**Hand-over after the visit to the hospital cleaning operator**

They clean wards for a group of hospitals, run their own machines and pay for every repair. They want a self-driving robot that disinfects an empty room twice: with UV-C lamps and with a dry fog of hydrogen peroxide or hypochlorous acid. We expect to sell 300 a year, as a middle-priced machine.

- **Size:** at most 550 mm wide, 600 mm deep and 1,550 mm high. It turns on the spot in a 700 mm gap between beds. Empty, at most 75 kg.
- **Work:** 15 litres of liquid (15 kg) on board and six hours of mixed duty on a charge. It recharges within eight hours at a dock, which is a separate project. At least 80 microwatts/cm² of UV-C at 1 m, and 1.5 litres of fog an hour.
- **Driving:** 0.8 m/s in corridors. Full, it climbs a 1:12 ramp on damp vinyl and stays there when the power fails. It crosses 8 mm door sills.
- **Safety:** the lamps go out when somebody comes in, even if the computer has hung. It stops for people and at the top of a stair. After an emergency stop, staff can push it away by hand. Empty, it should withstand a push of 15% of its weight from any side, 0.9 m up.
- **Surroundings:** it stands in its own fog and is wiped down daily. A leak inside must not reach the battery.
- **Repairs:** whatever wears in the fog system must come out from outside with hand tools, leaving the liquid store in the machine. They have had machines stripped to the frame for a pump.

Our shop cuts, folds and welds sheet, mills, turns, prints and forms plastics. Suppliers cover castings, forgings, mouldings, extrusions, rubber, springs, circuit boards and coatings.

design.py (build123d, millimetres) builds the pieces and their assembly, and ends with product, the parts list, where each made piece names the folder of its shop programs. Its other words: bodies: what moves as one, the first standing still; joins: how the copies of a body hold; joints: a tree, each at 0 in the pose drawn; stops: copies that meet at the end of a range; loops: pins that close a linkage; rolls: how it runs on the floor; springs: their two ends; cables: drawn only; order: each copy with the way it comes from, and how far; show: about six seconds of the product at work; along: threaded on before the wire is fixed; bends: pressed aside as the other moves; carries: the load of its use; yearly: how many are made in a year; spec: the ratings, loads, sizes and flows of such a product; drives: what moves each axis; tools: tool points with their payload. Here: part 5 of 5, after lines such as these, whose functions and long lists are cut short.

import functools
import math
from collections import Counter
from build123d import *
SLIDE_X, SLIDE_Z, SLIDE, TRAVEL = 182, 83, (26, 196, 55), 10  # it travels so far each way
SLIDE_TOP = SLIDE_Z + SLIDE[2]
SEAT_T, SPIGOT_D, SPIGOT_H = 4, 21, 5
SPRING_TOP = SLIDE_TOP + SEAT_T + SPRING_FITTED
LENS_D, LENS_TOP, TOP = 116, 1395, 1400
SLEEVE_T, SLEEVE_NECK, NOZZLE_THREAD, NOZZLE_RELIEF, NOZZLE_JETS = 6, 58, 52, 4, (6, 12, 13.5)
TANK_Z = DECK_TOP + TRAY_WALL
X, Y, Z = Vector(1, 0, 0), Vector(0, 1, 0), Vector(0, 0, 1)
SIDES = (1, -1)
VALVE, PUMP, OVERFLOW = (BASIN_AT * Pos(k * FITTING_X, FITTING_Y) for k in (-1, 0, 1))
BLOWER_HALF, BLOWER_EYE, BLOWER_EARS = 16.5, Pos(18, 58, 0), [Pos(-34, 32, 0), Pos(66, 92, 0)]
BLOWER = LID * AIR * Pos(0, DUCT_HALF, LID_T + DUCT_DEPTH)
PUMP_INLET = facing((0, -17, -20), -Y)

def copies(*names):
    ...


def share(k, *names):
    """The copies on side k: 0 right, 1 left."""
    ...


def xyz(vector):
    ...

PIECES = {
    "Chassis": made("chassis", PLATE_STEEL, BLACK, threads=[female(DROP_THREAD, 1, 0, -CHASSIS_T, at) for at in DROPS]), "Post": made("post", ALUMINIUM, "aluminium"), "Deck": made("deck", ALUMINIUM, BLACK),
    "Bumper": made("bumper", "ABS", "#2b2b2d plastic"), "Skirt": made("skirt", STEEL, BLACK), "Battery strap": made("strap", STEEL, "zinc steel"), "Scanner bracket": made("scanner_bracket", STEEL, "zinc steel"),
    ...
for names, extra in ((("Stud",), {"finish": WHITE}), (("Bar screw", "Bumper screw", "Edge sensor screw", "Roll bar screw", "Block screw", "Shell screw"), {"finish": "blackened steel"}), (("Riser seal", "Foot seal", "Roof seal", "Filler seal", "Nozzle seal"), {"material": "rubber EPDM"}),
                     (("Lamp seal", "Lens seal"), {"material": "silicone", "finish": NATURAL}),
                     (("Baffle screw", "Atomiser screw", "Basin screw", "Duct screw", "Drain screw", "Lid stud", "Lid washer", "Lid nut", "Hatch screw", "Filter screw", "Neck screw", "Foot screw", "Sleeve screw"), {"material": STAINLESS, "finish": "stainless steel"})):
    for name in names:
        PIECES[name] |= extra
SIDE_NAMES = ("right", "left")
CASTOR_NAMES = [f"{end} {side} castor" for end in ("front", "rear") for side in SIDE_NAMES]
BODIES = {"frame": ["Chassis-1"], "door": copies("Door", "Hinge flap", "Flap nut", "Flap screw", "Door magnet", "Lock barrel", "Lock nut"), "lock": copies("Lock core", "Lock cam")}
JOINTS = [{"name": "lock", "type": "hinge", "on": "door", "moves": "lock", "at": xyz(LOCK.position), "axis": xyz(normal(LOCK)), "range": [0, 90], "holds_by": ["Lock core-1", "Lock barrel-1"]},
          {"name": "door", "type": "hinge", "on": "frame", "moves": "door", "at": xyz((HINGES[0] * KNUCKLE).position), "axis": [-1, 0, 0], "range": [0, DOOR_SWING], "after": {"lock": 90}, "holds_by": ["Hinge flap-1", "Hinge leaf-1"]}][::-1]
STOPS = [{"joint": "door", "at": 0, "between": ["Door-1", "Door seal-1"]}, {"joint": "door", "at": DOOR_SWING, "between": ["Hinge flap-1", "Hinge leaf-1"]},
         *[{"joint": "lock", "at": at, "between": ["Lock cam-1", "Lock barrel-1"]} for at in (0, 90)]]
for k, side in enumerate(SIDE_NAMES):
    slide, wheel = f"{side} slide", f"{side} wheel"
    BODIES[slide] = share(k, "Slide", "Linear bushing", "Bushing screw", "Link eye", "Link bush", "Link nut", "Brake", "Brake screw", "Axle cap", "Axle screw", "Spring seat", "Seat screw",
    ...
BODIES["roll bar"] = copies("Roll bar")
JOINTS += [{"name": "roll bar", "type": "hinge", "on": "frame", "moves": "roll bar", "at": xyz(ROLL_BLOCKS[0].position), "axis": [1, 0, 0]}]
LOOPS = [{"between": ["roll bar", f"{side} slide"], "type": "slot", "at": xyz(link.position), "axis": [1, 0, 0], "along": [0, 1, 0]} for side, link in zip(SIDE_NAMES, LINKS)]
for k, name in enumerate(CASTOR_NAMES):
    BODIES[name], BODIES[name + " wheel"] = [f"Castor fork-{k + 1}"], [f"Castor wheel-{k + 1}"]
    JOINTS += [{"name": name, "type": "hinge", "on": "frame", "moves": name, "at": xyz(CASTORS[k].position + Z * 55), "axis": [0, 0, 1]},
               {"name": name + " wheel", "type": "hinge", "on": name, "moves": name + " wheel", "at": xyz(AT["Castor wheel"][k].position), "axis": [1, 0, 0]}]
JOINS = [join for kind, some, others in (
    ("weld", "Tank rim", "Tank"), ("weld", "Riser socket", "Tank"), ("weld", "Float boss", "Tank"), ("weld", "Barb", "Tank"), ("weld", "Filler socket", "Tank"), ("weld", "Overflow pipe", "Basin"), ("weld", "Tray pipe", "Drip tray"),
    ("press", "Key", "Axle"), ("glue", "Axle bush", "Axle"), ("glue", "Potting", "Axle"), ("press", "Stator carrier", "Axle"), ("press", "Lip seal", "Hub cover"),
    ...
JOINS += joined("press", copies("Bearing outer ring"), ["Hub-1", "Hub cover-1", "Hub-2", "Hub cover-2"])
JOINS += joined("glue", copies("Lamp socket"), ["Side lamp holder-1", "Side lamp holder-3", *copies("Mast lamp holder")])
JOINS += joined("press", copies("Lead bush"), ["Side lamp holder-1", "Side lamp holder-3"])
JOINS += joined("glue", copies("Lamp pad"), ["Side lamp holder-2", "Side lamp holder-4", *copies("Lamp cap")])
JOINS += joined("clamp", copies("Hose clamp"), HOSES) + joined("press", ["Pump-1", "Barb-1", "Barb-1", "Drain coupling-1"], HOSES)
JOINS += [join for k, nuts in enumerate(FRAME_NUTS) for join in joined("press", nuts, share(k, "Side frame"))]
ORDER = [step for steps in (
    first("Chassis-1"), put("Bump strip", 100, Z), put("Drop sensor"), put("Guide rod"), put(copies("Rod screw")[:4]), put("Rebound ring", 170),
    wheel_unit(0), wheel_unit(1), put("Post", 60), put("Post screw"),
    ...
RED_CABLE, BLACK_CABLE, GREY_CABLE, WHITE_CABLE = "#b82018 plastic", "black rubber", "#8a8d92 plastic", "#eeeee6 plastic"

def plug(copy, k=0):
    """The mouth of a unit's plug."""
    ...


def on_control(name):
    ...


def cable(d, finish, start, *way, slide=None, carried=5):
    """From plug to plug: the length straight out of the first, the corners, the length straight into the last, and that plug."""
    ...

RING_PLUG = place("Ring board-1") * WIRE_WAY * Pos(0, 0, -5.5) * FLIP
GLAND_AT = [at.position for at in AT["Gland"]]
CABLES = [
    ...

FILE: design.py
    cable(4, BLACK_CABLE, on_control("ring"), 25, (-68, 99, 772), (-68, 99, 816), (-68, 40, 816), 553, RING_PLUG),
    # Mist: three potted leads pass the glands in the lid, and come out with it
    cable(3, BLACK_CABLE, on_control("blower"), 40, (-114, 114, 698), (-114, 180, 698), (104, 180, 698), (104, 201.5, 670), 12, plug("Blower-1")),
    *[cable(5, BLACK_CABLE, on_control(name), 58, (on_control(name).position.X, 132, 648), (at.X, 176, 648), (at.X, 209, 648), (at.X, 209, at.Z), *way, plug(f"{name.title()}-1"))
      for name, at, way in (("pump", GLAND_AT[0], [(-34, 144, 576), (-34, 144, 476), (-34, 110, 476), 20]), ("atomiser", GLAND_AT[1], [47.5]), ("valve", GLAND_AT[2], [(-76, 144, 576), (-76, 144, 472), (-76, 110, 472), 20]))],
]

product = {
    "name": "UV-C and mist disinfection robot", "yearly": 300, "pieces": PIECES, "bodies": BODIES, "joins": JOINS, "joints": JOINTS, "stops": STOPS, "loops": LOOPS,
    "bends": [[bush, "Roll bar-1"] for bush in copies("Link bush")],
    "springs": [{"copy": f"Spring-{k + 1}", "from": [f"{side} slide", [SIDES[k] * SLIDE_X, 0, SLIDE_TOP + SEAT_T]], "to": ["frame", [SIDES[k] * SLIDE_X, 0, SPRING_TOP]]} for k, side in enumerate(SIDE_NAMES)],
    "drives": [{"joint": f"{side} wheel", "by": share(k, "Stator", "Magnet ring"), "rated": 5, "peak": 12, "speed": 840, "brake": True} for k, side in enumerate(SIDE_NAMES)],
    "rolls": {"along": [0, -1, 0], "wheels": [[f"{side} wheel", f"Tyre-{k + 1}"] for k, side in enumerate(SIDE_NAMES)] + [[name + " wheel", f"Castor wheel-{k + 1}"] for k, name in enumerate(CASTOR_NAMES)]},
    "tools": [{"on": "Tank-1", "at": [0, 0, TANK_Z + 105], "payload_kg": 15}], "carries": [{"on": ["Tank-1"], "newtons": 150}],
    # Rails
    #   BAT       25.6 V, 40 A fuse: battery, main fuse, fuse board (6 mm2). Charged at 29 V 8 A by the contacts or the socket; the key switch wakes its protection board.
    #   SWITCHED  25.6 V, 24 A: behind the contactor. The safety relay charges it through 10 ohms for 0.3 s before the contactor closes.
    #   LAMPS     25.6 V, 4 A, 6.3 A fuse: from SWITCHED through both contacts of the lamp relay.
    #   12 V      100 W converter on BAT (7.5 A fuse): computer 25 W and screen 8 W. The computer's cables feed scanner, camera and router.
    #   12 V and 3.3 V, 1 A each: on the control board, for sonars, drop sensors and its own chips.
    # Loads
    #   wheel motors, 7 A rated, 17 A peak: a driver each (SWITCHED, 15 A blade fuse, XT30, 2.5 mm2), with one cable for the phases and one for Hall sensors and encoder; CAN from the computer
    #     The drivers hold the speed to 0.8 m/s forward and 0.1 backward, and its rise to 1 m/s2. On ramps the computer keeps to 0.3 m/s2, and downward to 0.4 m/s.
    #   safety relay 3 W (BAT, 3 A fuse): the stop button or the open door drops the contactor, the drivers' safe torque off, the brakes' supply and the lamp relay.
    #     It starts again by the key's reset, and only if the contactor's mirror contact has closed.
    #   bump strip and two edge sensors, 1 W each (fed and read by the safety relay): either opens the drivers' forward-stop input, whatever the computer does; they brake with 5 N m, and only backing is left.
    #   two brakes, 12 W each (from the safety relay through the stop cable, each driver's brake output and a two-core cable): without current they hold 5 N m each, where a ramp of 1:12 asks 2.7.
    #     The key, held at "push", feeds them alone, so that the stopped robot can be moved by hand.
    #   lamp relay 2 W and four presence radars, 1 W each (fed by the safety relay): it closes only while both channels of the chain say "healthy, and nobody there".
    #     A broken lead, a dead radar or the robot's own driving opens it, so the lamps burn at standstill only, from station to station.
    #   control board (SWITCHED, 15 A fuse, XT30, 2.5 mm2; CAN from the computer), with a fuse, a MOSFET and a plug of its own kind for each of:
    #     five ballasts, 20 W each (LAMPS), with a four-core lead to each lamp; atomiser 120 W; pump 5 W; valve 5 W; blower 15 W; LED ring 2 W
    #   float switches and the voltage of LAMPS: inputs of the control board; four sonars and four drop sensors: its RS485 chain
    #   loudspeakers: the screen's amplifier
    "cables": CABLES, "order": ORDER,
    "show": [{"move": {"roll": 600}, "seconds": 2}, {"light": True, "seconds": 1.5}, {"light": False, "seconds": 0.2}, {"move": {"right slide": 8}, "seconds": 0.4}, {"move": {"right slide": 0}, "seconds": 0.4},
             {"move": {name: 180 for name in CASTOR_NAMES}, "seconds": 0.7}, {"move": {"roll": 0}, "seconds": 2}],
    "spec": {"grams": 65000, "size": [496, 532, TOP], "volts": 25.6, "watts": 210, "run_hours": 6, "mates": [["Top plate-1", "VESA 75"]],
             "flows": [{"of": "air", "bar": 0.003, "in": xyz((BLOWER * BLOWER_EYE * Pos(0, 0, 12)).position), "out": [NOZZLE_JETS[2], 0, LENS_TOP + 1], "bore": 10},
                       {"of": "water", "bar": 0.1, "in": xyz((PUMP * PUMP_INLET * Pos(0, 0, 18)).position), "out": xyz(PUMP.position + Z * 5), "bore": 5}]},
}
